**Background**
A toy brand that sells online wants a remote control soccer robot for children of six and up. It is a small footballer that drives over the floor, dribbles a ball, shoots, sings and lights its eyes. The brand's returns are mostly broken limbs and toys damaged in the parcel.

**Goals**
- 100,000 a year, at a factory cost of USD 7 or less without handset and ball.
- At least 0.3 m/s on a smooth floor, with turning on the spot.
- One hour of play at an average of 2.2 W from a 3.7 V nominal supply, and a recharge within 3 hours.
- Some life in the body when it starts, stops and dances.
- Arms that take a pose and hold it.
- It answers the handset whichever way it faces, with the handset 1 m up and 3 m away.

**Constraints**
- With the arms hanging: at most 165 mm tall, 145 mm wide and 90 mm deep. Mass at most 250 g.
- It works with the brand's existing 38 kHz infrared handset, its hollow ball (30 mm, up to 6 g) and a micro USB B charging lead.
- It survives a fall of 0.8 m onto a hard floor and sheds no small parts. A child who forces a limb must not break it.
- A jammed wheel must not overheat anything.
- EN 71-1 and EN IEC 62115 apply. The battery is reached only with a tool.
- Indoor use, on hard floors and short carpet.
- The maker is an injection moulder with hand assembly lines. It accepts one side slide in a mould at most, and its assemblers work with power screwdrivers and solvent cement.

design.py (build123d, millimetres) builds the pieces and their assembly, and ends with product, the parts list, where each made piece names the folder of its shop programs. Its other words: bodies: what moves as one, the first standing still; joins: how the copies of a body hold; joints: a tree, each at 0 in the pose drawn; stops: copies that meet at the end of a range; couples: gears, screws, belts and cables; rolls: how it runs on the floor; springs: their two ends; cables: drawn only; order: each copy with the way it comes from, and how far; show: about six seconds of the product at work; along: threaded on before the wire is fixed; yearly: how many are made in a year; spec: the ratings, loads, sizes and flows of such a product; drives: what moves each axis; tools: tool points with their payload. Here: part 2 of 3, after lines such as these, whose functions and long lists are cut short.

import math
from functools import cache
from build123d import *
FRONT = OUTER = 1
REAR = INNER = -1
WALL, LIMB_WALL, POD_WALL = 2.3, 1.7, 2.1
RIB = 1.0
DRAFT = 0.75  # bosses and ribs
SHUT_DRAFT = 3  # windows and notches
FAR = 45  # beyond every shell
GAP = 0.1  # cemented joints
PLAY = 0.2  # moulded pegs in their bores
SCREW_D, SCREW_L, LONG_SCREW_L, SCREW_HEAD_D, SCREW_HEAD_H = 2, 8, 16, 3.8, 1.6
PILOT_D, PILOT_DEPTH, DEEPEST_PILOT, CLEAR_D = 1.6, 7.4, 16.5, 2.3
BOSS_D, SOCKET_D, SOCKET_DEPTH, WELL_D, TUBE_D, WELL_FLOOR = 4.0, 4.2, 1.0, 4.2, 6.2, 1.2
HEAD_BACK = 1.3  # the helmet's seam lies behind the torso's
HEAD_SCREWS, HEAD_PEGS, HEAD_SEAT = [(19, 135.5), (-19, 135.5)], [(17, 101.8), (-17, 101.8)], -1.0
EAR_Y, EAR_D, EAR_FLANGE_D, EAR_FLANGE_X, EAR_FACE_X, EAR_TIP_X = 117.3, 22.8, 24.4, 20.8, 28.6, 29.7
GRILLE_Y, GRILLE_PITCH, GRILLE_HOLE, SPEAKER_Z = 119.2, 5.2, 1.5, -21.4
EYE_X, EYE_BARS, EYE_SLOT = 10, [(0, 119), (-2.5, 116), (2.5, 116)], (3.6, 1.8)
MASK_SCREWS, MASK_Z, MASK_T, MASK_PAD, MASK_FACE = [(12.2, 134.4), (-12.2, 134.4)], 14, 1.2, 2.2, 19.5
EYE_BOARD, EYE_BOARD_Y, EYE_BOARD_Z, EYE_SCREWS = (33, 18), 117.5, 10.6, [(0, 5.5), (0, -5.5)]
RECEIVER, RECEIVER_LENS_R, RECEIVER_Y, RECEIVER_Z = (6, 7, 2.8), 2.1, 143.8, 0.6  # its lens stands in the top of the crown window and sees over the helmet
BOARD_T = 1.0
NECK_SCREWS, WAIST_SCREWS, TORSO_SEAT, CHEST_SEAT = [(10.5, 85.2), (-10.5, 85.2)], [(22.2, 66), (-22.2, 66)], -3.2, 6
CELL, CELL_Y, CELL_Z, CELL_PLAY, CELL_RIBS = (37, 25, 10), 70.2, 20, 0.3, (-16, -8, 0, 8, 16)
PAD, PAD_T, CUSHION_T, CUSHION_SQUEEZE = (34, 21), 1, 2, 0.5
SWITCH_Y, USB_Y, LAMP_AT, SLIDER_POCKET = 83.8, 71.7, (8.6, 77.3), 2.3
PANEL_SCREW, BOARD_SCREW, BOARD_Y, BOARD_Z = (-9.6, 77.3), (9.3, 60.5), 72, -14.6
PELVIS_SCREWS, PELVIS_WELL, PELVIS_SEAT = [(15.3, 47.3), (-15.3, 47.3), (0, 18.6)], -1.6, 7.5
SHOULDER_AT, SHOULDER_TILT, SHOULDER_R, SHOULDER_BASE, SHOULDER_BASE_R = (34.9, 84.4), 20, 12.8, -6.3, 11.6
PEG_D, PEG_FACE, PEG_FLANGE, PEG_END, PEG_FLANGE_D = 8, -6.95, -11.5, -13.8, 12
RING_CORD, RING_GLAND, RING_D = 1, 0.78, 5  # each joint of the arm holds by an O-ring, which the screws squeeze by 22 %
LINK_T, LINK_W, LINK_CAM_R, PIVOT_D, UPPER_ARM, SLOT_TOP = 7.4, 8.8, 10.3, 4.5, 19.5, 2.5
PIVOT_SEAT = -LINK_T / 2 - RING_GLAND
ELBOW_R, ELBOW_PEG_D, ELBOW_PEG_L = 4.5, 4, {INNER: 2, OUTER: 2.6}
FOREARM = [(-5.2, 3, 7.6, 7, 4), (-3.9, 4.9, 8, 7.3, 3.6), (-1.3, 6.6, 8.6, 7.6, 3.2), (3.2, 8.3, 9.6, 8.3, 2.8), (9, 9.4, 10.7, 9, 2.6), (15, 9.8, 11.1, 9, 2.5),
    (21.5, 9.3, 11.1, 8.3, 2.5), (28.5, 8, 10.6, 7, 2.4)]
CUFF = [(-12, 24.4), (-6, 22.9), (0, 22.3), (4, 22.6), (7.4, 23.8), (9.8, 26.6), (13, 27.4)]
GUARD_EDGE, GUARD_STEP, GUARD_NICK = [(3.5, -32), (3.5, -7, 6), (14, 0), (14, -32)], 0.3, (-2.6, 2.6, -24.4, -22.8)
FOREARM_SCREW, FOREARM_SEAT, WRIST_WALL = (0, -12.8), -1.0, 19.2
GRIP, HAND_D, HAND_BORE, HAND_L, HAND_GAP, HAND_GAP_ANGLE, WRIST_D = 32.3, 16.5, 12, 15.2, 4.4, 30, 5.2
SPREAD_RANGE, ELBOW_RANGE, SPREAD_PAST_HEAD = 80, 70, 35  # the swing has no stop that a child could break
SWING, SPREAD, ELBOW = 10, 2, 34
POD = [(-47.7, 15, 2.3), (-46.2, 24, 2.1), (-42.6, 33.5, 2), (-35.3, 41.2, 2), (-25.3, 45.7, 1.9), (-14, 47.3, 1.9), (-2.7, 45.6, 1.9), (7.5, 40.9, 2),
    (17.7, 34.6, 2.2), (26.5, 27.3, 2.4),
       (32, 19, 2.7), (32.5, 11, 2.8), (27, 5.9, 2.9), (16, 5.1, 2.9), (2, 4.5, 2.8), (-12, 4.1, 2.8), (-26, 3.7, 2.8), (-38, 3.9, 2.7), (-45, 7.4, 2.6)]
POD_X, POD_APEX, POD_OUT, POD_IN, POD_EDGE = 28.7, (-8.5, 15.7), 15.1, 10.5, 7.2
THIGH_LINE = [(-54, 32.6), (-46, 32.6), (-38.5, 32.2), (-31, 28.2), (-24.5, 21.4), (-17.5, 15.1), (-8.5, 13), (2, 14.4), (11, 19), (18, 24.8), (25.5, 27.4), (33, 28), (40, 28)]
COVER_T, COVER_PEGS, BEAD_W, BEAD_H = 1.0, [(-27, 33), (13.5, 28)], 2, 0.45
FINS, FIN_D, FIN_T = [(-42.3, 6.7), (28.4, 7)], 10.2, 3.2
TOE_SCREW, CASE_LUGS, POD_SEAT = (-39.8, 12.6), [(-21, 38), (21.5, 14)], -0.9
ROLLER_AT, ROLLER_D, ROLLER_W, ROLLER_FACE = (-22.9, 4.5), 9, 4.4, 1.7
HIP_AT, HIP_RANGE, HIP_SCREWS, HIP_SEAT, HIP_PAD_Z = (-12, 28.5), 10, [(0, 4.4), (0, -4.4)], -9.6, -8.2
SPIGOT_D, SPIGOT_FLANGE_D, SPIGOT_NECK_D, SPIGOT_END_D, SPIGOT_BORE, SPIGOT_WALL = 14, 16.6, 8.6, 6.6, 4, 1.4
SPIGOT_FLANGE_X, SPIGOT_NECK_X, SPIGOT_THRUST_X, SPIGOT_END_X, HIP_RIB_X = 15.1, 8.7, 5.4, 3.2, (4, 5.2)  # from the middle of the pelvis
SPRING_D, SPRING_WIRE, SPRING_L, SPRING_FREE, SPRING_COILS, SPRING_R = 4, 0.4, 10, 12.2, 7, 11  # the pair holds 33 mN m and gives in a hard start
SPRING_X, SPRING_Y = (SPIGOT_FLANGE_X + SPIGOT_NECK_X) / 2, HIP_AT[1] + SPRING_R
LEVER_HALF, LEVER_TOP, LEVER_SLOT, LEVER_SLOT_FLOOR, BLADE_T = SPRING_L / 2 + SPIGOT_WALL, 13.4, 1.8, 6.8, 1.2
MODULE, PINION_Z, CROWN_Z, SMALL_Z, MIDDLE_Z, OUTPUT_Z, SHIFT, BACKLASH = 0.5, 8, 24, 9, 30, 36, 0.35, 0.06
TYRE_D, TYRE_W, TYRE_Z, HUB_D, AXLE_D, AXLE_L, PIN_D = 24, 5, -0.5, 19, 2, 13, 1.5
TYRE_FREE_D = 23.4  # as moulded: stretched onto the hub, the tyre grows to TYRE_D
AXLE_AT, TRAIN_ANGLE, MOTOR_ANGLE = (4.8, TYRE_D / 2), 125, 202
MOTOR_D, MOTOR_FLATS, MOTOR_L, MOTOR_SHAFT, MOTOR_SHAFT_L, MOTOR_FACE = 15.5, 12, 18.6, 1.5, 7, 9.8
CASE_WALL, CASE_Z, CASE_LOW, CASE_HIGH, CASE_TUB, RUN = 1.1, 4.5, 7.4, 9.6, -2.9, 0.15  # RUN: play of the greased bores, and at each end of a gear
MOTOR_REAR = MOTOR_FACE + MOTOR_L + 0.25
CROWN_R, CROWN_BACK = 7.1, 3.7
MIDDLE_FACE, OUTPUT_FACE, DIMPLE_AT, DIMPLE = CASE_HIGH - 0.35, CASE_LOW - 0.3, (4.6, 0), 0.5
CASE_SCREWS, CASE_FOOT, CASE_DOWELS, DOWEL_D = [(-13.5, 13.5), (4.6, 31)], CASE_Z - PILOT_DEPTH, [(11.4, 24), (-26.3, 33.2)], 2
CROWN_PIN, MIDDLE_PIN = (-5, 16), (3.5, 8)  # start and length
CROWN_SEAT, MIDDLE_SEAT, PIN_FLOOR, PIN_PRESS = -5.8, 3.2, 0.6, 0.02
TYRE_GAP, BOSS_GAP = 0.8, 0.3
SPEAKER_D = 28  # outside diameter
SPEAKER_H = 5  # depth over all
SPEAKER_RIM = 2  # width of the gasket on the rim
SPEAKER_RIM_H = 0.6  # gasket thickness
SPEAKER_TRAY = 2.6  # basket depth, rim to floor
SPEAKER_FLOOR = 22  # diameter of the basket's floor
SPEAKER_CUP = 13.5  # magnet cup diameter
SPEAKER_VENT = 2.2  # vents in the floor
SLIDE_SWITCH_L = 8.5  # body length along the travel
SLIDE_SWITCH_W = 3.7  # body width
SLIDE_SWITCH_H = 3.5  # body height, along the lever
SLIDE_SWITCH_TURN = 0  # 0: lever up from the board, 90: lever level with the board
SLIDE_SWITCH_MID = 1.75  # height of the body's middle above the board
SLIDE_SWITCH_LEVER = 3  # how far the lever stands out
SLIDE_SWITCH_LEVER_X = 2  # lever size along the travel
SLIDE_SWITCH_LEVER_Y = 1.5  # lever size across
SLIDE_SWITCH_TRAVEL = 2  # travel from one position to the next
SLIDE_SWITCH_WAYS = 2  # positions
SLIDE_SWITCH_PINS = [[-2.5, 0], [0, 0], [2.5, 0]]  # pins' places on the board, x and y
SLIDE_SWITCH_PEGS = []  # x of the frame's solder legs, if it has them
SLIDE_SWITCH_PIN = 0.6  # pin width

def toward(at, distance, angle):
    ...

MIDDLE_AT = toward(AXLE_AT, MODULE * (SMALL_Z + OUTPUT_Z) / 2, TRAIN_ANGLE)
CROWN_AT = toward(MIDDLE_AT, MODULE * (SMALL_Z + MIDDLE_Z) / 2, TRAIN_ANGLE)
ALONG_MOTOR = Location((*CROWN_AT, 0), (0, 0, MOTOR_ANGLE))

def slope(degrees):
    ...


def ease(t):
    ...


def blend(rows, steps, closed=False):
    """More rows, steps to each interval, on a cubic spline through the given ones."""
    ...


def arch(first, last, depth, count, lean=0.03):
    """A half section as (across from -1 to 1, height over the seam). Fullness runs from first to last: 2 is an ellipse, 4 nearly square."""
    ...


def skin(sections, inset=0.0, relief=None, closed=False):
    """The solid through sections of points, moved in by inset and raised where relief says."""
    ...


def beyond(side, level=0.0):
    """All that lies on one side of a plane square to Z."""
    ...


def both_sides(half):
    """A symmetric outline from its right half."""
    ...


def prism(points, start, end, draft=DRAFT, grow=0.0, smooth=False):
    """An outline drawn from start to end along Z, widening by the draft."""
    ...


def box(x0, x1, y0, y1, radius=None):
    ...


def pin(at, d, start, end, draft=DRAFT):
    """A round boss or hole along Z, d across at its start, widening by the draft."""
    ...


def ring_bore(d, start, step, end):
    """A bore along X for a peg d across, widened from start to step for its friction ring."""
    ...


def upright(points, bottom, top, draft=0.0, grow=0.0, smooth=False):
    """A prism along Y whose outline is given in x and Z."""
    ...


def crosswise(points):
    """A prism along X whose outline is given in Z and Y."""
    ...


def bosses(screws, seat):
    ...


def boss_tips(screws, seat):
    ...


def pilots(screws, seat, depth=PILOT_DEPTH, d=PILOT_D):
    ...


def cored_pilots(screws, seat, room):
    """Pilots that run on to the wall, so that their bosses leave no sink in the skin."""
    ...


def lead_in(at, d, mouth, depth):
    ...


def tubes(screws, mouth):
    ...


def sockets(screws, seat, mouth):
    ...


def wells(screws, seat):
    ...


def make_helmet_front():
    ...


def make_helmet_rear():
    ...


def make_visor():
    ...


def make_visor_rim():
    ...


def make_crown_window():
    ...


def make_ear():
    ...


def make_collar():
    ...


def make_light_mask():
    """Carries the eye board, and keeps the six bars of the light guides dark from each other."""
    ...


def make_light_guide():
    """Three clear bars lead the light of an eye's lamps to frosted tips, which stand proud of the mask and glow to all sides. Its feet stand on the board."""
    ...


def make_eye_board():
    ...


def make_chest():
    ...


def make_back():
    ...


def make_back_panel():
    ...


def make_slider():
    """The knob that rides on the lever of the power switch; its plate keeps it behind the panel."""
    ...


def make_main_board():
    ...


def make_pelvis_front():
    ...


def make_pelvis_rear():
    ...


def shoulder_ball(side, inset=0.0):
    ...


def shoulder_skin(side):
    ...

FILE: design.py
@cache
def shoulder_room(side):
    with BuildPart() as room:
        add(shoulder_ball(side, LIMB_WALL))
        r = LINK_W / 2 - 0.7
        if side == FRONT:  # the pivot, and four ribs that bear on the link
            ribs = [prism(box(-r, r, -RIB / 2, RIB / 2), LINK_T / 2, FAR, 0.5).rotate(Axis.Z, angle) for angle in (45, -45)]
            add([pin((0, 0), PIVOT_D, PIVOT_SEAT, FAR), *ribs], mode=Mode.SUBTRACT)
        else:  # bears on the link's ring
            add(pin((0, 0), 2 * r, PIVOT_SEAT, -FAR), mode=Mode.SUBTRACT)
    return room.part


def pivot_tip():
    return pin((0, 0), PIVOT_D, PIVOT_SEAT, 0)


def shoulder_well():
    return wells([(0, 0)], PIVOT_SEAT)


def shoulder_holes(side):
    """The slot for the link, whose lower end is its stop, and the screw's pilot."""
    slot = prism([(-LINK_W / 2, -15), (15, -15), (15, 15), (SLOT_TOP, 15), (SLOT_TOP, 7), (7, 0), (0, -7), (-LINK_W / 2, -7)], -side * 0.5, side * (LINK_T / 2 + PLAY), -1, 0.01)
    return [slot, *(pilots([(0, 0)], PIVOT_SEAT, SHOULDER_R - LIMB_WALL - PIVOT_SEAT) if side == FRONT else [])]


@cache
def make_left_shoulder_front():
    with BuildPart() as ball:
        add(shoulder_skin(FRONT))
        add(shoulder_room(FRONT), mode=Mode.SUBTRACT)
        add(pivot_tip())
        add(shoulder_holes(FRONT), mode=Mode.SUBTRACT)
    return ball.part


@cache
def make_left_shoulder_rear():
    with BuildPart() as ball:
        add(shoulder_skin(REAR))
        add(shoulder_room(REAR), mode=Mode.SUBTRACT)
        add(shoulder_holes(REAR), mode=Mode.SUBTRACT)
        add(shoulder_well(), mode=Mode.SUBTRACT)
    return ball.part


def link_pockets():
    """The link and its barrel are cored out from the side of the torso."""
    floor = LINK_W / 2 - LIMB_WALL
    pockets = [prism(box(-1.8, 1.8, 3.4 - UPPER_ARM, -5, 0.8), -floor, 25, 1), pin((0, -UPPER_ARM), 1.8, -floor, 25, 0.5)]
    return [pocket.rotate(Axis.Y, -90) for pocket in pockets]


@cache
def make_left_upper_arm():
    half, stop = LINK_W / 2, -SHOULDER_BASE - LIMB_WALL
    with BuildPart() as link:
        for side in (FRONT, REAR):  # a cam fills the shoulder's slot; its flat ends the spread
            face, flat = side * LINK_T / 2, toward((0, 0), stop, 180 - SPREAD_RANGE)
            cam = prism([(0, -12), (15, -12), toward(flat, 15, 90 - SPREAD_RANGE), toward(flat, 1.5, 90 - SPREAD_RANGE), (0, 0)], 0, face, -0.8)
            add(pin((0, 0), 2 * LINK_CAM_R, 0, face, -0.8) & cam)
            add([pin((0, 0), LINK_W - 0.1, 0, face, -0.8), prism(box(-half, half, -UPPER_ARM, 0), 0, face, -0.8)])
        with BuildSketch():  # the elbow's barrel and pegs
            with Locations((0, -UPPER_ARM)):
                r = ELBOW_PEG_D / 2
                profile = lambda peg: [(peg, 0), (peg, r - 0.3), (peg - 0.3, r), (half + 0.05, r), (half - 0.06, ELBOW_R)]
                Polygon(*profile(half + ELBOW_PEG_L[OUTER]), *((-x, y) for x, y in profile(half + ELBOW_PEG_L[INNER])[::-1]), align=None)
        revolve(axis=Axis((0, -UPPER_ARM, 0), (1, 0, 0)))
        add([pin((0, 0), PIVOT_D + PLAY + 0.1, 0, side * LINK_T) for side in (FRONT, REAR)], mode=Mode.SUBTRACT)
        add(link_pockets(), mode=Mode.SUBTRACT)
        add([prism([(5.6, -5.8, 0.5), (8.6, -2.2, 0.5), (8.4, 2.6, 0.5), (5.6, 2.6, 0.5)], side * 1, side * 5, 1) for side in (FRONT, REAR)], mode=Mode.SUBTRACT)
    return link.part


# The forearm hangs down Y from the elbow; X points to the rear and Z outward.


@cache
def forearm(side, inset=0.0):
    rows = [(w, half, outer if side == OUTER else inner, n) for w, half, outer, inner, n in blend(FOREARM[2 * bool(inset):], 2)]
    fall = lambda w: (0.05 if side == OUTER else 0.2) * ease((6 - w) / 11)  # the cheeks slope away from the elbow
    return skin([[(c * half, -w - fall(w) * h, side * h) for c, h in arch(n, n, depth, 20)] for w, half, depth, n in rows], inset)


@cache
def forearm_skin(side):
    with BuildPart() as shell:
        add(forearm(side) - beyond(-side))
        if side == OUTER:  # a step outlines the guard, which has a nick near its tip
            add(crosswise(GUARD_EDGE) - forearm(side, GUARD_STEP), mode=Mode.SUBTRACT)
            add(prism(box(*GUARD_NICK, 0.7), 8, 14, SHUT_DRAFT) - forearm(side, GUARD_STEP + 0.35), mode=Mode.SUBTRACT)
    return shell.part


@cache
def forearm_room(side):
    with BuildPart() as room:
        add(forearm(side, LIMB_WALL) & prism(box(-15, 15, -WRIST_WALL, -ELBOW_R - 2.4), -side * 0.5, side * 15, -1))
        add(bosses([FOREARM_SCREW], FOREARM_SEAT) if side == OUTER else tubes([FOREARM_SCREW], 0), mode=Mode.SUBTRACT)
    return room.part


def forearm_holes(side):
    """The elbow's notch, whose ends are its stops, the socket of its peg, the cuff and the wrist's bore."""
    cheek, r = side * (LINK_W / 2 + (0.3 if side == OUTER else 0.05)), LINK_T / 2
    fan = [(r, 12), (r, 0), toward((0, 0), r, 90 + ELBOW_RANGE + 90)]
    fan += [toward(fan[-1], 14, 90 + ELBOW_RANGE), (-14, 12)]
    notch = prism(fan, -side * 0.5, cheek, -1, 0.02) + pin((0, 0), 2 * ELBOW_R + 0.4, cheek, -side * 0.5, 1)
    socket = pin((0, 0), ELBOW_PEG_D + PLAY, side * (LINK_W / 2 + ELBOW_PEG_L[side] + PLAY), 0, 0.5)
    if side == OUTER:  # seat of the friction ring
        socket += pin((0, 0), RING_D + 2.4 * RING_CORD, LINK_W / 2 + RING_GLAND, 0)
    wrist = ring_bore(WRIST_D, WRIST_WALL - 1, WRIST_WALL + 1.2 * RING_CORD, GRIP).rotate(Axis.Z, -90)
    cuff = crosswise([*((z, -w, 4) if abs(z) not in (0, 12, 13) else (z, -w) for z, w in CUFF), (13, -35), (-12, -35)])
    screw = pilots([FOREARM_SCREW], FOREARM_SEAT, 9) if side == OUTER else sockets([FOREARM_SCREW], FOREARM_SEAT, 0)
    return [notch, socket, cuff, wrist, *screw]


@cache
def make_left_forearm_outer():
    with BuildPart() as shell:
        add(forearm_skin(OUTER))
        add(forearm_room(OUTER), mode=Mode.SUBTRACT)
        add(boss_tips([FOREARM_SCREW], FOREARM_SEAT))
        add(forearm_holes(OUTER), mode=Mode.SUBTRACT)
    return shell.part


@cache
def make_left_forearm_inner():
    with BuildPart() as shell:
        add(forearm_skin(INNER))
        add(forearm_room(INNER), mode=Mode.SUBTRACT)
        add(forearm_holes(INNER), mode=Mode.SUBTRACT)
        add(wells([FOREARM_SCREW], FOREARM_SEAT), mode=Mode.SUBTRACT)
    return shell.part


def make_hand():
    r, bore, end = HAND_D / 2, HAND_BORE / 2, HAND_L / 2
    cuff, wall = GRIP - 22.8, GRIP - WRIST_WALL + PLAY
    with BuildPart() as hand:
        with BuildSketch(Plane.XZ):
            half = [(r, 0), (r - 0.1, end - 0.6), (r - 0.6, end), (bore + 0.5, end), (bore + 0.1, end - 0.5), (bore, 0)]
            Polygon(*half, *((x, -z) for x, z in half[-2:0:-1]), align=None)
        revolve(axis=Axis.Z)
        with BuildSketch():  # collar, stem and flange of the wrist
            Polygon((0, bore + 1), (3.7, bore + 0.5), (3.7, cuff - 0.1), (WRIST_D / 2, cuff), (WRIST_D / 2, wall), (4, wall + 0.1),
                (4, wall + 1.3), (0, wall + 1.5), align=None)
        revolve(axis=Axis.Y)
        finger = [(HAND_GAP / 2 + 0.15, end - 0.9, 2.6), (HAND_GAP / 2 + 4, end + 0.9)]  # the fingers have round tips
        gap = [*((x, -z, *radius) for x, z, *radius in finger[::-1]), (HAND_GAP / 2, 0), *finger]
        add(upright(both_sides(gap), -r - 2, -3).rotate(Axis.Z, -HAND_GAP_ANGLE), mode=Mode.SUBTRACT)
    return hand.part


# ---------------------------------------------------------------- leg pods: the left one, with X to the rear and Z outward

LUG_Z = CASE_Z - CASE_WALL
POD_HIP_SCREWS = [(HIP_AT[0] + x, HIP_AT[1] + y) for x, y in HIP_SCREWS]


@cache
def pod(side, inset=0.0):
    rim, sections = blend(POD, 2, closed=True), []
    for k in range(13):
        t = k / 12 * math.pi / 2 * (0.93 if side == OUTER else 0.995)
        rise, points = math.sin(t), []
        for i, (x, y, n) in enumerate(rim):
            if side == OUTER:  # a dome that closes on the apex
                f = (1 - rise**n) ** (1 / n) * (1 - 0.02 * rise) * (1 - 0.3 * ease((rise - 0.9) / 0.1) * (n - 2))
                points.append((POD_APEX[0] + (x - POD_APEX[0]) * f, POD_APEX[1] + (y - POD_APEX[1]) * f, (POD_OUT + 0.6) * rise - 0.5))
            else:  # a rounded edge that runs into a flat face
                along = (Vector(rim[(i + 1) % len(rim)][:2]) - Vector(rim[i - 1][:2])).normalized()
                step = POD_EDGE * (1 - math.cos(t) * (1 - 0.03 * rise))
                points.append((x + along.Y * step, y - along.X * step, 0.5 - (POD_IN + 0.5) * rise))
        sections.append(points)
    return skin(sections, inset, closed=True)


def thigh_zone(side, way, shift=0.0, lean=2):
    """All above (1) or below (-1) the edge of the thigh cover."""
    wires = []
    for z in (-2, 18):
        points = [Vector(x, y + shift - z * slope(lean), side * z) for x, y in THIGH_LINE]
        ends = [points[-1], Vector(points[-1].X, 28 + way * 30, side * z), Vector(points[0].X, 28 + way * 30, side * z), points[0]]
        wires.append(Wire([Edge.make_spline(points), *(Edge.make_line(a, b) for a, b in zip(ends, ends[1:]))]))
    return Solid.make_loft(wires, ruled=True)


def hip_pad(grow):
    """The land on which the hip spigot is screwed, where the inner cover is left out."""
    (x, y), r = HIP_AT, SPIGOT_D / 2 + 0.4
    return prism([(x - r, 9), (x + r, 9), (x + r, y + r, r - 0.5), (x - r, y + r, r - 0.5)], -POD_IN - 1, -4, 2, grow)


def bump(at, d, start, end, radius):
    with BuildPart() as stud:
        add(pin(at, d, start, end, -2))
        fillet(stud.edges().sort_by(Axis.Z)[0 if end < start else -1], radius)
    return stud.part


@cache
def pod_skin(side):
    with BuildPart() as land:
        add(thigh_zone(side, 1))
        if side == INNER:
            add(hip_pad(0), mode=Mode.SUBTRACT)
        add(pod(side, COVER_T + GAP), mode=Mode.SUBTRACT)
    with BuildPart() as shell:
        add(pod(side))
        add((pod(side, -BEAD_H) & thigh_zone(side, 1, -BEAD_W, -0.6)) - beyond(REAR, 0.8 - POD_IN))  # bead along the cover's edge
        add([beyond(-side), land.part], mode=Mode.SUBTRACT)
        add([*(bump(at, FIN_D, 0, side * FIN_T / 2, 1.3) for at in FINS), bump(ROLLER_AT, 4.2, side * 1, side * 6.6, 1.5)])
    return shell.part


@cache
def pod_room(side):
    screws = [TOE_SCREW, *CASE_LUGS]
    with BuildPart() as room:
        add(pod(side, POD_WALL))
        add(pin(ROLLER_AT, 4.2, side * 1, side * 20), mode=Mode.SUBTRACT)
        if side == OUTER:
            add(pod_bosses(FAR) + [pin(at, BOSS_D + 2, CASE_Z, FAR) for at in CASE_LUGS], mode=Mode.SUBTRACT)
        else:
            x, y = HIP_AT
            add(tubes(screws, LUG_Z) + tubes(CASE_SCREWS, CASE_FOOT + SOCKET_DEPTH), mode=Mode.SUBTRACT)
            add([pin(at, SOCKET_D, CASE_FOOT, 0, 8) + pin(at, BOSS_D - 1, POD_WALL - POD_IN + 0.3, CASE_FOOT, 1) for at in CASE_SCREWS])  # the gear case stands in these sockets
            add(prism(box(x - 2.6, x + 2.6, y - 7, y + 7, 2.5), HIP_PAD_Z, -FAR), mode=Mode.SUBTRACT)  # under the heads of the hip's screws
    return room.part


def pod_bosses(end):
    """Two stop short of their seats, so that their screws clamp the lugs of the gear case."""
    return [pin(TOE_SCREW, BOSS_D, POD_SEAT, end), *(pin(at, BOSS_D, POD_SEAT + BOSS_GAP, end) for at in CASE_LUGS)]


def pod_stubs(side):
    """What reaches past the seam: the outer half's bosses and the inner half's screw tubes."""
    return pod_bosses(0) if side == OUTER else [pin(at, TUBE_D, LUG_Z, 0) for at in (TOE_SCREW, *CASE_LUGS)]


def pod_holes(side):
    screws = [TOE_SCREW, *CASE_LUGS]
    wheel = pin(AXLE_AT, TYRE_D + 1.4, TYRE_Z + side * (TYRE_W / 2 + TYRE_GAP), -side * 0.5, SHUT_DRAFT)
    roller = [pin(ROLLER_AT, ROLLER_D + 1, side * (ROLLER_W / 2 + 0.2), -side * 0.5, SHUT_DRAFT), pin(ROLLER_AT, PIN_D + 0.05, side * 5.1, 0, 0)]
    if side == INNER:
        return [wheel, *roller, *sockets(screws, POD_SEAT, LUG_Z)]
    return [wheel + pin(AXLE_AT, 22, CASE_LOW + CASE_WALL + 0.3, 0, SHUT_DRAFT), *roller, *pilots(screws[:2], POD_SEAT), *cored_pilots(screws[2:], POD_SEAT, pod(OUTER, POD_WALL))]


def pod_windows(side):
    pegs = [pin(at, 2.1, side * 3, side * 20, 0.5) for at in COVER_PEGS]
    if side == OUTER:  # a window under the cover gives room to the gear case
        return [*pegs, prism([(-13, 26.5, 2), (0, 24.8, 2), (7.4, 24.8, 1), (5, 30, 3), (-4, 35.2, 3), (-13, 35.2, 3)], 6.5, 20, SHUT_DRAFT)]
    hip = [pin(at, SOCKET_D - 0.05, HIP_SEAT, -12, 5) + pin(at, CLEAR_D, HIP_PAD_Z, HIP_SEAT, 0) for at in POD_HIP_SCREWS]
    return [*pegs, *hip, pin(HIP_AT, 2.8, HIP_PAD_Z, -12), *wells([TOE_SCREW, *CASE_LUGS], POD_SEAT)]


@cache
def make_left_pod_outer():
    with BuildPart() as shell:
        add(pod_skin(OUTER))
        add(pod_room(OUTER), mode=Mode.SUBTRACT)
        add(pod_stubs(OUTER))
        add(pod_holes(OUTER), mode=Mode.SUBTRACT)
        add(pod_windows(OUTER), mode=Mode.SUBTRACT)
    return shell.part


@cache
def make_left_pod_inner():
    with BuildPart() as shell:
        add(pod_skin(INNER))
        add(pod_room(INNER), mode=Mode.SUBTRACT)
        add(pod_stubs(INNER))
        add(pod_holes(INNER), mode=Mode.SUBTRACT)
        add(pod_windows(INNER), mode=Mode.SUBTRACT)
    return shell.part


@cache
def cover_room(side):
    """Two pegs set the cover on the pod."""
    with BuildPart() as room:
        add(pod(side, COVER_T))
        for at in COVER_PEGS:
            surface = max(side * p.Z for p, _ in pod(side, COVER_T).find_intersection_points(Axis((*at, 0), (0, 0, side))))
            add(pin(at, 2, side * (surface - 1.3), side * 20, 0), mode=Mode.SUBTRACT)
    return room.part


def cover_edges(side):
    return [thigh_zone(side, -1, 0.2)] + ([hip_pad(0.2), pin(CASE_LUGS[0], WELL_D + 0.8, -12, 0, 2)] if side == INNER else [])


def thigh_cover(side):
    with BuildPart() as cover:
        add(pod(side) - beyond(-side))
        add(cover_room(side), mode=Mode.SUBTRACT)
        for edge in cover_edges(side):
            add(edge, mode=Mode.SUBTRACT)
    return cover.part


@cache
def make_left_thigh_outer():
    return thigh_cover(OUTER)


@cache
def make_left_thigh_inner():
    return thigh_cover(INNER)


def lever_pockets():
    """The spring's pocket, and the slot through its ends for the blades of the pelvis."""
    half, slot = SPRING_D / 2 + RUN, LEVER_SLOT / 2
    pocket = upright(box(-SPRING_L / 2, SPRING_L / 2, SPRING_X - half, SPRING_X + half), SPRING_R - half, LEVER_TOP + 3, 0.5)
    return [pocket, upright(box(-LEVER_HALF - 1, LEVER_HALF + 1, SPRING_X - slot, SPRING_X + slot), LEVER_SLOT_FLOOR, LEVER_TOP + 3, 0.5)]

def make_hip_spigot():
    """Z runs outward from the middle of the pelvis. Flange and neck keep it between its bearings, and the motor leads run through it."""
    face, floor, tip, middle = POD_X - POD_IN, SPIGOT_NECK_X + SPIGOT_WALL, POD_X + HIP_SEAT, (0, 0)
    with BuildPart() as spigot:
        add([pin(middle, SPIGOT_D, SPIGOT_FLANGE_X, end, -0.5) for end in (face, SPIGOT_NECK_X)])
        add(pin(middle, SPIGOT_FLANGE_D, SPIGOT_FLANGE_X, SPIGOT_FLANGE_X - 1.2, -1))
        add([pin(middle, SPIGOT_NECK_D, SPIGOT_NECK_X, SPIGOT_THRUST_X, -DRAFT), pin(middle, SPIGOT_END_D, SPIGOT_THRUST_X, SPIGOT_END_X, -0.5)])
        chamfer(spigot.edges().sort_by(Axis.Z)[0], 0.3)
        add(prism(both_sides([(3.6, 5), (LEVER_HALF, 7.6), (LEVER_HALF, LEVER_TOP)]), SPIGOT_FLANGE_X, SPIGOT_NECK_X, -0.5))
        add([pin(middle, SPIGOT_D - 2 * SPIGOT_WALL, face, floor, -0.5), pin(middle, SPIGOT_BORE, SPIGOT_END_X, floor), *lever_pockets()], mode=Mode.SUBTRACT)
        add([pin(at, BOSS_D, tip, floor) for at in HIP_SCREWS])
        add(pilots(HIP_SCREWS, tip, floor - tip), mode=Mode.SUBTRACT)
    return spigot.part


def make_hip_spring():
    with BuildPart() as spring:
        Cylinder(SPRING_D / 2, SPRING_L, align=(Align.CENTER, Align.CENTER, Align.MIN))
        Cylinder(SPRING_D / 2 - SPRING_WIRE, 3 * SPRING_L, mode=Mode.SUBTRACT)
    return spring.part


# ---------------------------------------------------------------- drive


def tip_radius(teeth, shift):
    return MODULE * (teeth / 2 + shift + (0.85 if teeth < 12 else 1))


def gear_face(teeth, shift):
    """Involute teeth of 20 degrees, the first on +Y."""
    pitch, alpha = MODULE * teeth / 2, math.radians(20)
    base, root, tip = pitch * math.cos(alpha), pitch + MODULE * (shift - 1.25), tip_radius(teeth, shift)
    involute = lambda r: math.tan(a := math.acos(min(base / r, 1))) - a
    half = lambda r: math.degrees((MODULE * (math.pi / 2 + 2 * shift * math.tan(alpha)) - BACKLASH) / (2 * pitch) + involute(pitch) - involute(r))
    radii, edges = (root, (max(root, base) + tip) / 2, tip), []
    for k in range(teeth):
        centre = 90 + 360 * k / teeth
        up, down = ([toward((0, 0), r, centre + s * half(r)) for r in radii] for s in (-1, 1))
        following = toward((0, 0), root, centre + 360 / teeth - half(root))
        edges += [Edge.make_three_point_arc(*up), Edge.make_line(up[-1], down[-1]), Edge.make_three_point_arc(*down[::-1]), Edge.make_line(down[0], following)]
    return Face(Wire(edges))


def make_crown_gear():
    root, tip, inner = CROWN_BACK - 1.0, MODULE * (PINION_Z / 2 - 0.75), MODULE * CROWN_Z / 2
    section = lambda r, top, foot, z: Wire.make_polygon([(-foot, r, root + 0.1), (foot, r, root + 0.1), (top, r, z), (-top, r, z)])
    tooth = Solid.make_loft([section(inner, 0.15, 0.52, tip), section(CROWN_R - 0.1, 0.1, 0.72, tip + 0.15)], ruled=True)
    with BuildPart() as gear:
        add([pin((0, 0), 2 * CROWN_R, root, CROWN_BACK, 0), pin((0, 0), 3.3, CASE_TUB + RUN, root)])
        with PolarLocations(0, CROWN_Z):
            add(tooth)
        extrude(gear_face(SMALL_Z, SHIFT).moved(Pos(0, 0, CROWN_BACK)), CASE_HIGH - RUN - CROWN_BACK, dir=(0, 0, 1))
        Cylinder((PIN_D + RUN) / 2, 30, mode=Mode.SUBTRACT)
    return gear.part


def dimple(face):
    """Sinks the gate's mark below a gear's face."""
    return pin(DIMPLE_AT, 2.2, face - DIMPLE, face + 0.1, 20)


def make_middle_gear():
    step = CASE_LOW + 0.2
    with BuildPart() as gear:
        extrude(gear_face(SMALL_Z, SHIFT).moved(Pos(0, 0, step)), step - CASE_Z - RUN, dir=(0, 0, -1))
        extrude(gear_face(MIDDLE_Z, -SHIFT).moved(Pos(0, 0, step)), MIDDLE_FACE - step, dir=(0, 0, 1))
        add(pin((0, 0), 3.6, step, CASE_HIGH - RUN, 0))
        add(dimple(MIDDLE_FACE), mode=Mode.SUBTRACT)
        Cylinder((PIN_D + RUN) / 2, 30, mode=Mode.SUBTRACT)
    return gear.part


def make_output_gear():
    with BuildPart() as gear:
        extrude(gear_face(OUTPUT_Z, -SHIFT).moved(Pos(0, 0, OUTPUT_FACE)), OUTPUT_FACE - CASE_Z - 0.35, dir=(0, 0, -1))
        add(dimple(OUTPUT_FACE), mode=Mode.SUBTRACT)
        add(pin((0, 0), 4.6, CASE_Z + RUN, CASE_LOW - RUN, 0))
        Cylinder(AXLE_D / 2 - 0.02, 30, mode=Mode.SUBTRACT)
        add(lead_in((0, 0), AXLE_D - 0.05, CASE_Z + RUN, 0.3), mode=Mode.SUBTRACT)
    return gear.part


def case_flange(with_lugs):
    length = MOTOR_REAR + 0.05 + CASE_WALL
    with BuildSketch() as flange:
        for at, r in ((AXLE_AT, tip_radius(OUTPUT_Z, -SHIFT)), (MIDDLE_AT, tip_radius(MIDDLE_Z, -SHIFT)), (CROWN_AT, CROWN_R + 0.1)):
            with Locations(at):
                Circle(r + 0.25 + CASE_WALL)
        with Locations(ALONG_MOTOR * Pos(length / 2 + 2, 0)):
            RectangleRounded(length - 4, MOTOR_D + 0.3 + 2 * CASE_WALL, 1)
        ears = [(CASE_SCREWS[0], MIDDLE_AT, 5), (CASE_SCREWS[1], MIDDLE_AT, 5), (CASE_DOWELS[0], (4.8, 18), 4.6), (CASE_DOWELS[1], (-23.5, 26), 4.6)]
        ears += with_lugs * [(CASE_LUGS[0], (-17, 31), 6.8), (CASE_LUGS[1], AXLE_AT, 6.8)]
        for at, root, width in ears:
            SlotCenterPoint(tuple((a + b) / 2 for a, b in zip(at, root)), at, width)
        Polygon(CASE_SCREWS[0], MIDDLE_AT, CASE_SCREWS[1], CROWN_AT, toward(CROWN_AT, 14, MOTOR_ANGLE), align=None)
    return flange.sketch.face()


def along_motor(near, far, half, start, end, draft=DRAFT):
    return prism(box(near, far, -half, half), start, end, draft).moved(ALONG_MOTOR)


def pin_seat(at, mouth, floor, funnel):
    return pin(at, PIN_D - PIN_PRESS, mouth, floor, 0) + lead_in(at, PIN_D - PIN_PRESS - 0.01, mouth, math.copysign(funnel, floor - mouth))


def lid_pin_seats():
    """Each pin is pressed into the lid, down to the floor of its seat."""
    return [pin_seat(at, CASE_HIGH, sum(span), 0.2) for at, span in ((CROWN_AT, CROWN_PIN), (MIDDLE_AT, MIDDLE_PIN))]


def tub_pin_seats():
    """Funnels find the pins' free ends; the seats are blind, with room for the longest pin of a lot."""
    return [pin_seat(CROWN_AT, CASE_TUB, CROWN_SEAT, 0.5), pin_seat(MIDDLE_AT, CASE_Z, MIDDLE_SEAT, 0.2)]


def dowel_slots():
    """They point at the middle pin, so that the tub and the lid may shrink differently."""
    with BuildPart() as slots:
        with BuildSketch(Plane.XY.offset(CASE_Z)):
            for x, y in CASE_DOWELS:
                with Locations((x, y)):
                    SlotOverall(DOWEL_D + 0.6, DOWEL_D + RUN, rotation=math.degrees(math.atan2(y - MIDDLE_AT[1], x - MIDDLE_AT[0])))
        extrude(amount=-CASE_WALL)
    return slots.part


def case_tub_pockets():
    rear, half = MOTOR_REAR, MOTOR_D / 2 + 0.08
    return [pin(CROWN_AT, 2 * (CROWN_R + 0.2), CASE_TUB, CASE_Z, 2.2), along_motor(MOTOR_FACE - 0.05, rear, half, -MOTOR_FLATS / 2, CASE_Z),
            along_motor(5, MOTOR_FACE + 1, 2.7, CASE_TUB + 0.1, CASE_Z),  # for the motor's boss and pinion
            along_motor(6.2, MOTOR_FACE - 1.2, half - 0.2, CASE_TUB + 0.1, CASE_Z),  # cores out the corners
            along_motor(rear - 1, rear + 2, 5.8, -2.6, CASE_Z, SHUT_DRAFT)]  # for its terminals


@cache
def make_left_case_tub():
    rear, half, floor = MOTOR_REAR, MOTOR_D / 2 + 0.08, -MOTOR_FLATS / 2
    with BuildPart() as tub:
        extrude(case_flange(True).moved(Pos(0, 0, CASE_Z)), CASE_WALL, dir=(0, 0, -1))
        add(pin(CROWN_AT, 2 * (CROWN_R + 0.2 + CASE_WALL) - 0.1, CASE_TUB - CASE_WALL, CASE_Z - 0.5, 1.3))
        add(along_motor(5, rear + 1, half + 1, floor - CASE_WALL, CASE_Z - 0.5) - along_motor(4, MOTOR_FACE - 1.1, half + 2, CASE_TUB - CASE_WALL, -10))
        add([pin(at, BOSS_D, CASE_FOOT, CASE_Z - 0.5) for at in CASE_SCREWS])
        add([pin(CROWN_AT, 3.8, CROWN_SEAT - PIN_FLOOR, CASE_TUB), pin(MIDDLE_AT, 3.4, MIDDLE_SEAT - PIN_FLOOR, CASE_Z - 0.5)])
        add(case_tub_pockets(), mode=Mode.SUBTRACT)
        holes = [(AXLE_AT, AXLE_D + RUN), *((at, SOCKET_D + 0.25) for at in CASE_LUGS)]
        add([pin(at, d, -10, CASE_Z, 0) for at, d in holes] + pilots(CASE_SCREWS, CASE_Z, -8) + tub_pin_seats(), mode=Mode.SUBTRACT)
        add([dowel_slots(), *(lead_in(at, SOCKET_D + 0.24, CASE_Z, -0.3) for at in CASE_LUGS)], mode=Mode.SUBTRACT)
    return tub.part


GEAR_ROOMS = [(AXLE_AT, tip_radius(OUTPUT_Z, -SHIFT) + 0.25, CASE_LOW), (MIDDLE_AT, tip_radius(MIDDLE_Z, -SHIFT) + 0.25, CASE_HIGH),
    (CROWN_AT, tip_radius(SMALL_Z, SHIFT) + 0.3, CASE_HIGH)]


def case_lid_pockets():
    saddle = crosswise([(CASE_Z - 1, 7.4), (MOTOR_FLATS / 2 + 0.02, 5.2), (MOTOR_FLATS / 2 + 0.02, -5.2), (CASE_Z - 1, -7.4)]).moved(ALONG_MOTOR)
    return [*(pin(at, 2 * r, z, CASE_Z) for at, r, z in GEAR_ROOMS), saddle & along_motor(MOTOR_FACE - 0.05, MOTOR_REAR, 9, 10, 0)]


@cache
def make_left_case_lid():
    rear, top = MOTOR_REAR, CASE_HIGH + CASE_WALL
    with BuildPart() as lid:
        extrude(case_flange(False).moved(Pos(0, 0, CASE_Z)), CASE_WALL, dir=(0, 0, 1))
        add([pin(at, 2 * (r + CASE_WALL) - 0.2, z + CASE_WALL, CASE_Z + 0.5) for at, r, z in GEAR_ROOMS])
        add([along_motor(MOTOR_FACE - 1, rear + 0.9, 7.2, MOTOR_FLATS / 2 + 1.05, CASE_Z + 0.5), pin(AXLE_AT, 4.6, top, CASE_LOW)])
        add([pin(CROWN_AT, 3.4, sum(CROWN_PIN) + PIN_FLOOR, CASE_HIGH), pin(MIDDLE_AT, 3.4, sum(MIDDLE_PIN) + PIN_FLOOR, CASE_HIGH)])
        add([bump(at, DOWEL_D + 0.04, CASE_Z, LUG_Z - 0.8, 0.6) for at in CASE_DOWELS])  # they set the tub to the lid
        add(case_lid_pockets(), mode=Mode.SUBTRACT)
        holes = [(AXLE_AT, AXLE_D + RUN), *((at, CLEAR_D) for at in CASE_SCREWS)]
        add([pin(at, d, CASE_Z, top, 0) for at, d in holes] + lid_pin_seats(), mode=Mode.SUBTRACT)
    return lid.part


def turned_wheel(profile):
    """A wheel from the half of its section that lies above Z = 0."""
    with BuildPart() as wheel:
        with BuildSketch(Plane.XZ):
            Polygon(*profile, *((r, -z) for r, z in profile[::-1] if z), align=None)
        revolve(axis=Axis.Z)
    return wheel.part


def make_hub():
    r, side, bore = HUB_D / 2, TYRE_W / 2, AXLE_D / 2 - 0.015
    return turned_wheel([(r + 0.5, 0.5), (r, 0.8), (r, side - 0.3), (r - 0.3, side), (r - 1.2, side), (r - 1.3, 0.7), (2.4, 0.7), (2.3, side), (bore + 0.3, side),
        (bore, side - 0.3)])


def make_tyre():
    r, side, bore = TYRE_FREE_D / 2, TYRE_W / 2, HUB_D / 2 * 0.965  # it is stretched onto the hub
    return turned_wheel([(r, side - 0.5), (r - 0.5, side), (bore, side), (bore, 0.8), (bore + 0.5, 0.5)])


def make_roller():
    r, side, bore = ROLLER_D / 2, ROLLER_W / 2, PIN_D / 2 + 0.08
    with BuildPart() as roller:
        with BuildSketch(Plane.XZ) as section:
            Polygon((bore, side), (1.8, side), (2, ROLLER_FACE), (r, ROLLER_FACE), (r, -ROLLER_FACE), (2, -ROLLER_FACE), (1.8, -side), (bore, -side), align=None)
            fillet(section.vertices().group_by(Axis.X)[-1], 1.3)
        revolve(axis=Axis.Z)
    return roller.part


def steel_pin(d, length):
    with BuildPart() as rod:
        Cylinder(d / 2, length, align=(Align.CENTER, Align.CENTER, Align.MIN))
        chamfer(rod.edges().filter_by(GeomType.CIRCLE), d / 10)
    return rod.part


def make_axle():
    return steel_pin(AXLE_D, AXLE_L)


# ---------------------------------------------------------------- right-hand pieces


def mirrored_piece(left):
    with BuildPart() as right:
        add(left.mirror(Plane.YZ))
    return right.part


def make_right_shoulder_front():
    return mirrored_piece(make_left_shoulder_front())


def make_right_shoulder_rear():
    return mirrored_piece(make_left_shoulder_rear())


def make_right_upper_arm():
    return mirrored_piece(make_left_upper_arm())


def make_right_forearm_outer():
    return mirrored_piece(make_left_forearm_outer())


def make_right_forearm_inner():
    return mirrored_piece(make_left_forearm_inner())


def make_right_pod_outer():
    return mirrored_piece(make_left_pod_outer())


def make_right_pod_inner():
    return mirrored_piece(make_left_pod_inner())


def make_right_thigh_outer():
    return mirrored_piece(make_left_thigh_outer())


def make_right_thigh_inner():
    return mirrored_piece(make_left_thigh_inner())


def make_right_case_tub():
    return mirrored_piece(make_left_case_tub())


def make_right_case_lid():
    return mirrored_piece(make_left_case_lid())


# ---------------------------------------------------------------- bought parts

BASE = (Align.CENTER, Align.CENTER, Align.MIN)
TOP = (Align.CENTER, Align.CENTER, Align.MAX)
PINION_AT, PINION_L, MOTOR_TABS = 1.9, 3.8, 4.5
USB = (7.5, 2.6, 6.4)


def make_screw(length=SCREW_L):
    with BuildPart() as screw:
        with BuildSketch(Plane.XZ):
            Polygon((0, -length), (0.2, -length), (SCREW_D / 2, 1.6 - length), (SCREW_D / 2, 0), (SCREW_HEAD_D / 2, 0), (SCREW_HEAD_D / 2, 0.9),
                (1.3, SCREW_HEAD_H), (0, SCREW_HEAD_H), align=None)
        revolve(axis=Axis.Z)
        with Locations((0, 0, SCREW_HEAD_H)):
            Box(2.2, 0.5, 2, mode=Mode.SUBTRACT)
            Box(0.5, 2.2, 2, mode=Mode.SUBTRACT)
    return screw.part


def make_ring(bore):
    with BuildPart() as ring:
        Torus((bore + RING_CORD) / 2, RING_CORD / 2)
    return ring.part


def make_motor():
    with BuildPart() as motor:
        with BuildSketch():
            Circle(MOTOR_D / 2)
            Rectangle(MOTOR_D + 1, MOTOR_FLATS, mode=Mode.INTERSECT)
        extrude(amount=-MOTOR_L)
        chamfer(motor.faces().sort_by(Axis.Z)[-1].edges(), 0.5)
        Cylinder(2.5, 1.4, align=BASE)
        with Locations((0, 0, -MOTOR_L)):
            Cylinder(2.2, 1, align=TOP)
            with Locations((MOTOR_TABS, 0), (-MOTOR_TABS, 0)):
                Box(0.3, 1.6, 2.2, align=TOP)
        Cylinder(MOTOR_SHAFT / 2 + 0.02, 12, mode=Mode.SUBTRACT)
    return motor.part


def make_motor_shaft():
    with BuildPart() as shaft:
        with Locations((0, 0, MOTOR_SHAFT_L)):
            Cylinder(MOTOR_SHAFT / 2, MOTOR_SHAFT_L + 5.9, align=TOP)
    return shaft.part


def make_pinion():
    with BuildPart() as pinion:
        extrude(gear_face(PINION_Z, 0.15), PINION_L, dir=(0, 0, 1))
        Cylinder(MOTOR_SHAFT / 2 - 0.015, 3 * PINION_L, mode=Mode.SUBTRACT)
    return pinion.part


def make_cell():
    with BuildPart() as cell:
        Box(*CELL, align=TOP)
        fillet(cell.edges().filter_by(Axis.X), 2)
    return cell.part


def make_foam_pad(thickness):
    with BuildPart() as pad:
        Box(*PAD, thickness, align=BASE)
    return pad.part


def make_speaker_basket():
    a, b, g = SPEAKER_D / 2 - SPEAKER_RIM - 0.8, SPEAKER_FLOOR / 2, -SPEAKER_RIM_H
    with BuildPart() as basket:
        with BuildSketch(Plane.XZ):  # 0.5 mm sheet, pressed to a tray with a flat rim
            with BuildLine():
                Polyline((0, -SPEAKER_TRAY), (b, -SPEAKER_TRAY), (a, g), (SPEAKER_D / 2, g), (SPEAKER_D / 2, g - 0.5), (a + 0.5, g - 0.5),
                    (b + 0.4, -SPEAKER_TRAY - 0.5), (0, -SPEAKER_TRAY - 0.5), close=True)
            make_face()
        revolve(axis=Axis.Z)
        with PolarLocations((SPEAKER_CUP + SPEAKER_FLOOR) / 4, 6):
            Cylinder(SPEAKER_VENT / 2, 100, mode=Mode.SUBTRACT)
        with Locations((0, 0, -SPEAKER_H)):
            Cylinder(SPEAKER_CUP / 2, SPEAKER_H - SPEAKER_TRAY, align=(Align.CENTER, Align.CENTER, Align.MIN))  # the magnet in its cup
        fillet(basket.edges().group_by(Axis.Z)[0], 0.5)
    return basket.part


def make_speaker_cone():
    a, g, c = SPEAKER_D / 2 - SPEAKER_RIM, -SPEAKER_RIM_H, SPEAKER_CUP * 0.36
    roll, low = 0.07 * SPEAKER_D, -SPEAKER_TRAY + 0.6
    with BuildPart() as cone:
        with BuildSketch(Plane.XZ):  # rim, roll, cone and dome: one curve drawn twice, 0.25 mm apart
            with BuildLine():
                for up in (0, 0.25):
                    Line((a - 0.02, g + up), (a - 0.8, g + up))
                    ThreePointArc((a - 0.8, g + up), (a - 0.8 - roll / 2, g + up + 0.1 * roll), (a - 0.8 - roll, g + up))
                    Line((a - 0.8 - roll, g + up), (c, low + up))
                    ThreePointArc((c, low + up), (c / 2, low + up + 0.19 * c), (0, low + up + 0.25 * c))
                Line((a - 0.02, g), (a - 0.02, g + 0.25))
                Line((0, low + 0.25 * c), (0, low + 0.25 * c + 0.25))
            make_face()
        revolve(axis=Axis.Z)
    return cone.part


def make_speaker_gasket():
    with BuildPart() as gasket:
        Cylinder(SPEAKER_D / 2, SPEAKER_RIM_H, align=(Align.CENTER, Align.CENTER, Align.MAX))
        Cylinder(SPEAKER_D / 2 - SPEAKER_RIM, SPEAKER_RIM_H, align=(Align.CENTER, Align.CENTER, Align.MAX), mode=Mode.SUBTRACT)
    return gasket.part


def make_speaker_terminals():
    wide = (SPEAKER_FLOOR - SPEAKER_CUP) / 2 - 0.6
    with BuildPart() as terminals:
        with Locations((0, -(SPEAKER_FLOOR + SPEAKER_CUP) / 4, -SPEAKER_TRAY - 0.5)):
            Box(SPEAKER_CUP * 0.38, wide, 0.6, align=(Align.CENTER, Align.CENTER, Align.MAX))
        with Locations((-SPEAKER_CUP * 0.1, -(SPEAKER_FLOOR + SPEAKER_CUP) / 4, -SPEAKER_TRAY - 1.1), (SPEAKER_CUP * 0.1, -(SPEAKER_FLOOR + SPEAKER_CUP) / 4, -SPEAKER_TRAY - 1.1)):
            Cylinder(min(wide, SPEAKER_CUP * 0.2) * 0.4, 0.2, align=(Align.CENTER, Align.CENTER, Align.MAX))  # solder
    return terminals.part


def make_receiver():
    with BuildPart() as receiver:
        Box(*RECEIVER, align=BASE)
        with Locations((0, 0.6, 2.4)):
            Sphere(RECEIVER_LENS_R)
    return receiver.part


def make_slide_switch_body():
    run = SLIDE_SWITCH_TRAVEL * (SLIDE_SWITCH_WAYS - 1)
    with BuildPart() as body:
        with Locations(Location((0, 0, SLIDE_SWITCH_MID), (SLIDE_SWITCH_TURN, 0, 0))):
            Box(SLIDE_SWITCH_L - 0.4, SLIDE_SWITCH_W - 0.4, SLIDE_SWITCH_H)  # base
            with Locations((0, 0, 0.4)):
                Box(SLIDE_SWITCH_L, SLIDE_SWITCH_W, SLIDE_SWITCH_H - 0.8)  # steel frame folded round it
            with Locations((0, 0, SLIDE_SWITCH_H / 2)):
                Box(SLIDE_SWITCH_LEVER_X + run + 0.2, SLIDE_SWITCH_LEVER_Y + 0.2, 2, mode=Mode.SUBTRACT)
        with Locations(*[(x, y, -1.2) for x, y in SLIDE_SWITCH_PINS]):
            Box(SLIDE_SWITCH_PIN, 0.4, 4)
        for x in SLIDE_SWITCH_PEGS:
            with Locations((x, 0, -1)):
                Box(0.3, 1.1, 4)
    return body.part


def make_slide_switch_lever():
    with BuildPart() as lever:  # drawn at the -x end of its travel
        with Locations(Location((-SLIDE_SWITCH_TRAVEL * (SLIDE_SWITCH_WAYS - 1) / 2, 0, SLIDE_SWITCH_MID), (SLIDE_SWITCH_TURN, 0, 0))):
            with Locations((0, 0, SLIDE_SWITCH_H / 2 - 0.95)):
                Box(SLIDE_SWITCH_LEVER_X, SLIDE_SWITCH_LEVER_Y, SLIDE_SWITCH_LEVER + 0.95, align=(Align.CENTER, Align.CENTER, Align.MIN))
    return lever.part


def make_usb_socket():
    """Upright micro USB B socket; its mouth is 6.9 x 1.85."""
    mouth = [(0, 0.925), (3.45, 0.925), (3.45, -0.2), (2.7, -0.925), (0, -0.925)]
    with BuildPart() as socket:
        add(prism(both_sides(mouth), 0, USB[2], 0, 0.3))
        add(prism(both_sides(mouth), USB[2] - 3.5, USB[2], 0), mode=Mode.SUBTRACT)
        add(prism(box(-2.5, 2.5, 0.05, 0.65), 1, USB[2] - 0.8, 0))
    return socket.part


# ---------------------------------------------------------------- places

BODY = Plane.XZ.location
HELMET = BODY * Pos(0, 0, -HEAD_BACK)
POD_FRAME = Plane.YZ.offset(POD_X).location
BOARD = BODY * Pos(0, BOARD_Y, BOARD_Z) * Rot(0, 180, 0)
EYE = HELMET * Pos(0, EYE_BOARD_Y, EYE_BOARD_Z - BOARD_T)
SPEAKER = HELMET * Pos(0, GRILLE_Y, SPEAKER_Z) * Rot(0, 180, 0)
SWITCH = BOARD * Pos(0, SWITCH_Y - BOARD_Y, BOARD_T) * Rot(0, 0, 180)
SHOULDER = BODY * Pos(*SHOULDER_AT) * Rot(0, 0, SHOULDER_TILT) * Rot(-SWING, 0, 0)
LINK = SHOULDER * Rot(0, 0, SPREAD)
BENT = LINK * Pos(0, -UPPER_ARM) * Rot(-ELBOW, 0, 0)
LOWER_ARM = BENT * Rot(0, 90, 0)
HAND = BENT * Pos(0, -GRIP)
RINGS = [SHOULDER * Pos(0, 0, PIVOT_SEAT + RING_GLAND / 2), LOWER_ARM * Pos(0, 0, (LINK_W + RING_GLAND) / 2), BENT * Pos(0, -WRIST_WALL - 0.6 * RING_CORD) * Rot(90, 0, 0)]  # spread, elbow, wrist
MOTOR = POD_FRAME * ALONG_MOTOR * Pos(MOTOR_FACE, 0) * Rot(90, 0, 0) * Rot(0, -90, 0)


def mesh_angle(driver, line, driver_teeth, teeth):
    """Where a tooth of the driven gear points, when one of its driver points at that angle."""
    return line + 180 + (line - driver) * driver_teeth / teeth + 180 / teeth


CROWN_TURN = MOTOR_ANGLE + 180 / CROWN_Z
MIDDLE_TURN = mesh_angle(CROWN_TURN, TRAIN_ANGLE + 180, SMALL_Z, MIDDLE_Z)
OUTPUT_TURN = mesh_angle(MIDDLE_TURN, TRAIN_ANGLE + 180, SMALL_Z, OUTPUT_Z)


def right(place):
    """The place on the right side that mirrors one on the left."""
    frame, flip = Plane(place), lambda v: (-v.X, v.Y, v.Z)
    return Plane(flip(frame.origin), x_dir=flip(-frame.x_dir), z_dir=flip(frame.z_dir)).location


def pair(place):
    return [place, right(place)]


def in_pods(at, z=0.0, turn=90):
    return pair(POD_FRAME * Pos(*at, z) * Rot(0, 0, turn - 90))


def screwed(frame, screws, under_head):
    return [frame * Pos(*at, under_head) * Rot(180, 0, 0) for at in screws]


def point(place, x=0.0, y=0.0, z=0.0):
    return [round(v, 3) for v in (place * Pos(x, y, z)).position]


def way(place, x=0.0, y=0.0, z=0.0):
    return [round(v, 5) for v in (place * Pos(x, y, z)).position - place.position]


SCREWS = {
    "mask": screwed(HELMET, MASK_SCREWS, MASK_Z - MASK_PAD),
    "eye board": screwed(EYE, EYE_SCREWS, 0),
    "head": screwed(HELMET, HEAD_SCREWS, HEAD_SEAT - WELL_FLOOR),
    "board": screwed(BODY, [BOARD_SCREW], BOARD_Z - BOARD_T),
    "panel": screwed(BODY, [PANEL_SCREW], BOARD_Z - BOARD_T - WELL_FLOOR),
}
LONG_SCREWS = {
    "torso": screwed(BODY, NECK_SCREWS + WAIST_SCREWS, TORSO_SEAT - WELL_FLOOR),
    "pelvis": screwed(BODY, PELVIS_SCREWS, PELVIS_WELL - WELL_FLOOR),
}
for part, places in {
    "shoulder": screwed(SHOULDER, [(0, 0)], PIVOT_SEAT - WELL_FLOOR),
    "forearm": screwed(LOWER_ARM, [FOREARM_SCREW], FOREARM_SEAT - WELL_FLOOR),
    "pod": screwed(POD_FRAME, [TOE_SCREW, *CASE_LUGS], POD_SEAT - WELL_FLOOR),
    "case": [POD_FRAME * Pos(*at, CASE_Z + CASE_WALL) for at in CASE_SCREWS],
    "hip": [POD_FRAME * Pos(*at, HIP_PAD_Z) for at in POD_HIP_SCREWS],
}.items():
    SCREWS[f"left {part}"], SCREWS[f"right {part}"] = places, [right(p) for p in places]

if __name__ == "__main__":
    screw, ear, hand = make_screw(), make_ear(), make_hand()
    assembly = Compound(children=[
        BODY * make_pelvis_front(),  # Pelvis front-1
        BODY * make_pelvis_rear(),  # Pelvis rear-1
        BODY * make_chest(),  # Chest-1
        BODY * make_back(),  # Back-1
        BODY * make_back_panel(),  # Back panel-1
        HELMET * make_helmet_front(),  # Helmet front-1
        HELMET * make_helmet_rear(),  # Helmet rear-1
        HELMET * make_visor(),  # Visor-1
        HELMET * make_visor_rim(),  # Visor rim-1
        HELMET * make_crown_window(),  # Crown window-1
        BODY * make_collar(),  # Neck collar-1
        *[place * ear for place in pair(HELMET * Pos(EAR_FLANGE_X, EAR_Y) * Rot(0, 90, 0))],  # Ear disc
        HELMET * make_light_mask(),  # Light mask-1
        *[HELMET * Pos(x, 0) * make_light_guide() for x in (EYE_X, -EYE_X)],  # Eye light guide
        EYE * make_eye_board(),  # Eye board-1
        HELMET * Pos(0, RECEIVER_Y, RECEIVER_Z) * Rot(-90, 0, 0) * make_receiver(),  # Infrared receiver-1
        SPEAKER * make_speaker_basket(),  # Speaker basket-1
        SPEAKER * make_speaker_cone(),  # Speaker cone-1
        SPEAKER * make_speaker_gasket(),  # Speaker gasket-1
        SPEAKER * make_speaker_terminals(),  # Speaker terminals-1
        BODY * Pos(0, CELL_Y, CELL_Z) * make_cell(),  # Battery-1
        BODY * Pos(0, CELL_Y, CELL_Z) * make_foam_pad(PAD_T),  # Foam pad-1
        BODY * Pos(0, CELL_Y, CELL_Z - CELL[2] - CUSHION_T) * make_foam_pad(CUSHION_T),  # Foam cushion-1
        BOARD * make_main_board(),  # Main board-1
        BOARD * Pos(0, USB_Y - BOARD_Y, BOARD_T) * make_usb_socket(),  # USB socket-1
        SWITCH * make_slide_switch_body(),  # Power switch-1
        SWITCH * make_slide_switch_lever(),  # Power switch lever-1
        SWITCH * Pos(-SLIDE_SWITCH_TRAVEL / 2, 0, SLIDE_SWITCH_H + SLIDE_SWITCH_LEVER - SLIDER_POCKET) * make_slider(),  # Switch slider-1
        SHOULDER * make_left_shoulder_front(),  # Left shoulder front-1
        SHOULDER * make_left_shoulder_rear(),  # Left shoulder rear-1
        LINK * make_left_upper_arm(),  # Left upper arm-1
        LOWER_ARM * make_left_forearm_outer(),  # Left forearm outer-1
        LOWER_ARM * make_left_forearm_inner(),  # Left forearm inner-1
        right(SHOULDER) * make_right_shoulder_front(),  # Right shoulder front-1
        right(SHOULDER) * make_right_shoulder_rear(),  # Right shoulder rear-1
        right(LINK) * make_right_upper_arm(),  # Right upper arm-1
        right(LOWER_ARM) * make_right_forearm_outer(),  # Right forearm outer-1
        right(LOWER_ARM) * make_right_forearm_inner(),  # Right forearm inner-1
        *[place * hand for place in (HAND, right(HAND) * Rot(0, 180, 0))],  # Hand
        *[place * make_ring(PEG_D) for place in pair(SHOULDER * Pos(PEG_FLANGE + PLAY + 0.65 * RING_CORD, 0) * Rot(0, 90, 0))],  # Shoulder friction ring
        *[place * make_ring(RING_D) for left in RINGS for place in pair(left)],  # Arm friction ring
        POD_FRAME * make_left_pod_outer(),  # Left pod outer-1
        POD_FRAME * make_left_pod_inner(),  # Left pod inner-1
        POD_FRAME * make_left_thigh_outer(),  # Left thigh cover outer-1
        POD_FRAME * make_left_thigh_inner(),  # Left thigh cover inner-1
        POD_FRAME * make_left_case_tub(),  # Left gear case-1
        POD_FRAME * make_left_case_lid(),  # Left gear case lid-1
        right(POD_FRAME) * make_right_pod_outer(),  # Right pod outer-1
        right(POD_FRAME) * make_right_pod_inner(),  # Right pod inner-1
        right(POD_FRAME) * make_right_thigh_outer(),  # Right thigh cover outer-1
        right(POD_FRAME) * make_right_thigh_inner(),  # Right thigh cover inner-1
        right(POD_FRAME) * make_right_case_tub(),  # Right gear case-1
        right(POD_FRAME) * make_right_case_lid(),  # Right gear case lid-1
        *[place * make_hip_spigot() for place in in_pods(HIP_AT, -POD_X)],  # Hip spigot
        *[place * make_hip_spring() for place in pair(Pos(SPRING_X, HIP_AT[0] + SPRING_L / 2, SPRING_Y) * Rot(90, 0, 0))],  # Hip spring
        *[place * make_motor() for place in pair(MOTOR)],  # Motor
        *[place * make_motor_shaft() for place in pair(MOTOR)],  # Motor shaft
        *[place * make_pinion() for place in pair(MOTOR * Pos(0, 0, PINION_AT))],  # Motor pinion
        *[place * make_crown_gear() for place in in_pods(CROWN_AT, 0, CROWN_TURN)],  # Crown gear
        *[place * make_middle_gear() for place in in_pods(MIDDLE_AT, 0, MIDDLE_TURN)],  # Middle gear
        *[place * make_output_gear() for place in in_pods(AXLE_AT, 0, OUTPUT_TURN)],  # Output gear
        *[place * steel_pin(PIN_D, CROWN_PIN[1]) for place in in_pods(CROWN_AT, CROWN_PIN[0])],  # Crown gear pin
        *[place * steel_pin(PIN_D, MIDDLE_PIN[1]) for place in in_pods(MIDDLE_AT, MIDDLE_PIN[0])],  # Middle gear pin
        *[place * make_axle() for place in in_pods(AXLE_AT, TYRE_Z - TYRE_W / 2)],  # Axle
        *[place * make_hub() for place in in_pods(AXLE_AT, TYRE_Z)],  # Wheel hub
        *[place * make_tyre() for place in in_pods(AXLE_AT, TYRE_Z)],  # Tyre

        *[place * make_roller() for place in in_pods(ROLLER_AT)],  # Roller
        *[place * steel_pin(PIN_D, 10) for place in in_pods(ROLLER_AT, -5)],  # Roller pin
        *[place * screw for places in SCREWS.values() for place in places],  # Screw
        *[place * make_screw(LONG_SCREW_L) for places in LONG_SCREWS.values() for place in places],  # Long screw
    ])


# ---------------------------------------------------------------- product

BLUE, WHITE, BLACK, SILVER, NATURAL = "#0a84d6 plastic", "#f2f2f4 plastic", "#1c1a1c plastic", "#c4c6cc paint", "#dcdcd8 plastic"
ACETAL, SIDES = "acetal (POM)", (("left", 1), ("right", 2))
MOTOR_RPM, MOTOR_RATED, MOTOR_PEAK, EFFICIENCY = 12000, 0.0005, 0.001, 0.7  # speed as it runs on a floor; N m at 0.3 A and at the bridge's limit of 0.51 A
BACKWARD, FORWARD = [0, 1, 0], [0, -1, 0]


def made(name, finish, material="ABS"):
    return {name: {"folder": name.lower().replace(" ", "_"), "material": material, "finish": finish}}


def bought(name, what, finish, material, grams, **more):
    return {name: {"bought": what, "finish": finish, "material": material, "grams": grams, **more}}


def screws_of(group):
    name, groups = ("Screw", SCREWS) if group in SCREWS else ("Long screw", LONG_SCREWS)
    first = sum(len(groups[g]) for g in list(groups)[: list(groups).index(group)])
    return [f"{name}-{first + k + 1}" for k in range(len(groups[group]))]


def put(copies, source=None, travel=40):
    return {"put": [copies] if isinstance(copies, str) else copies, **({"from": source, "travel": travel} if source else {})}
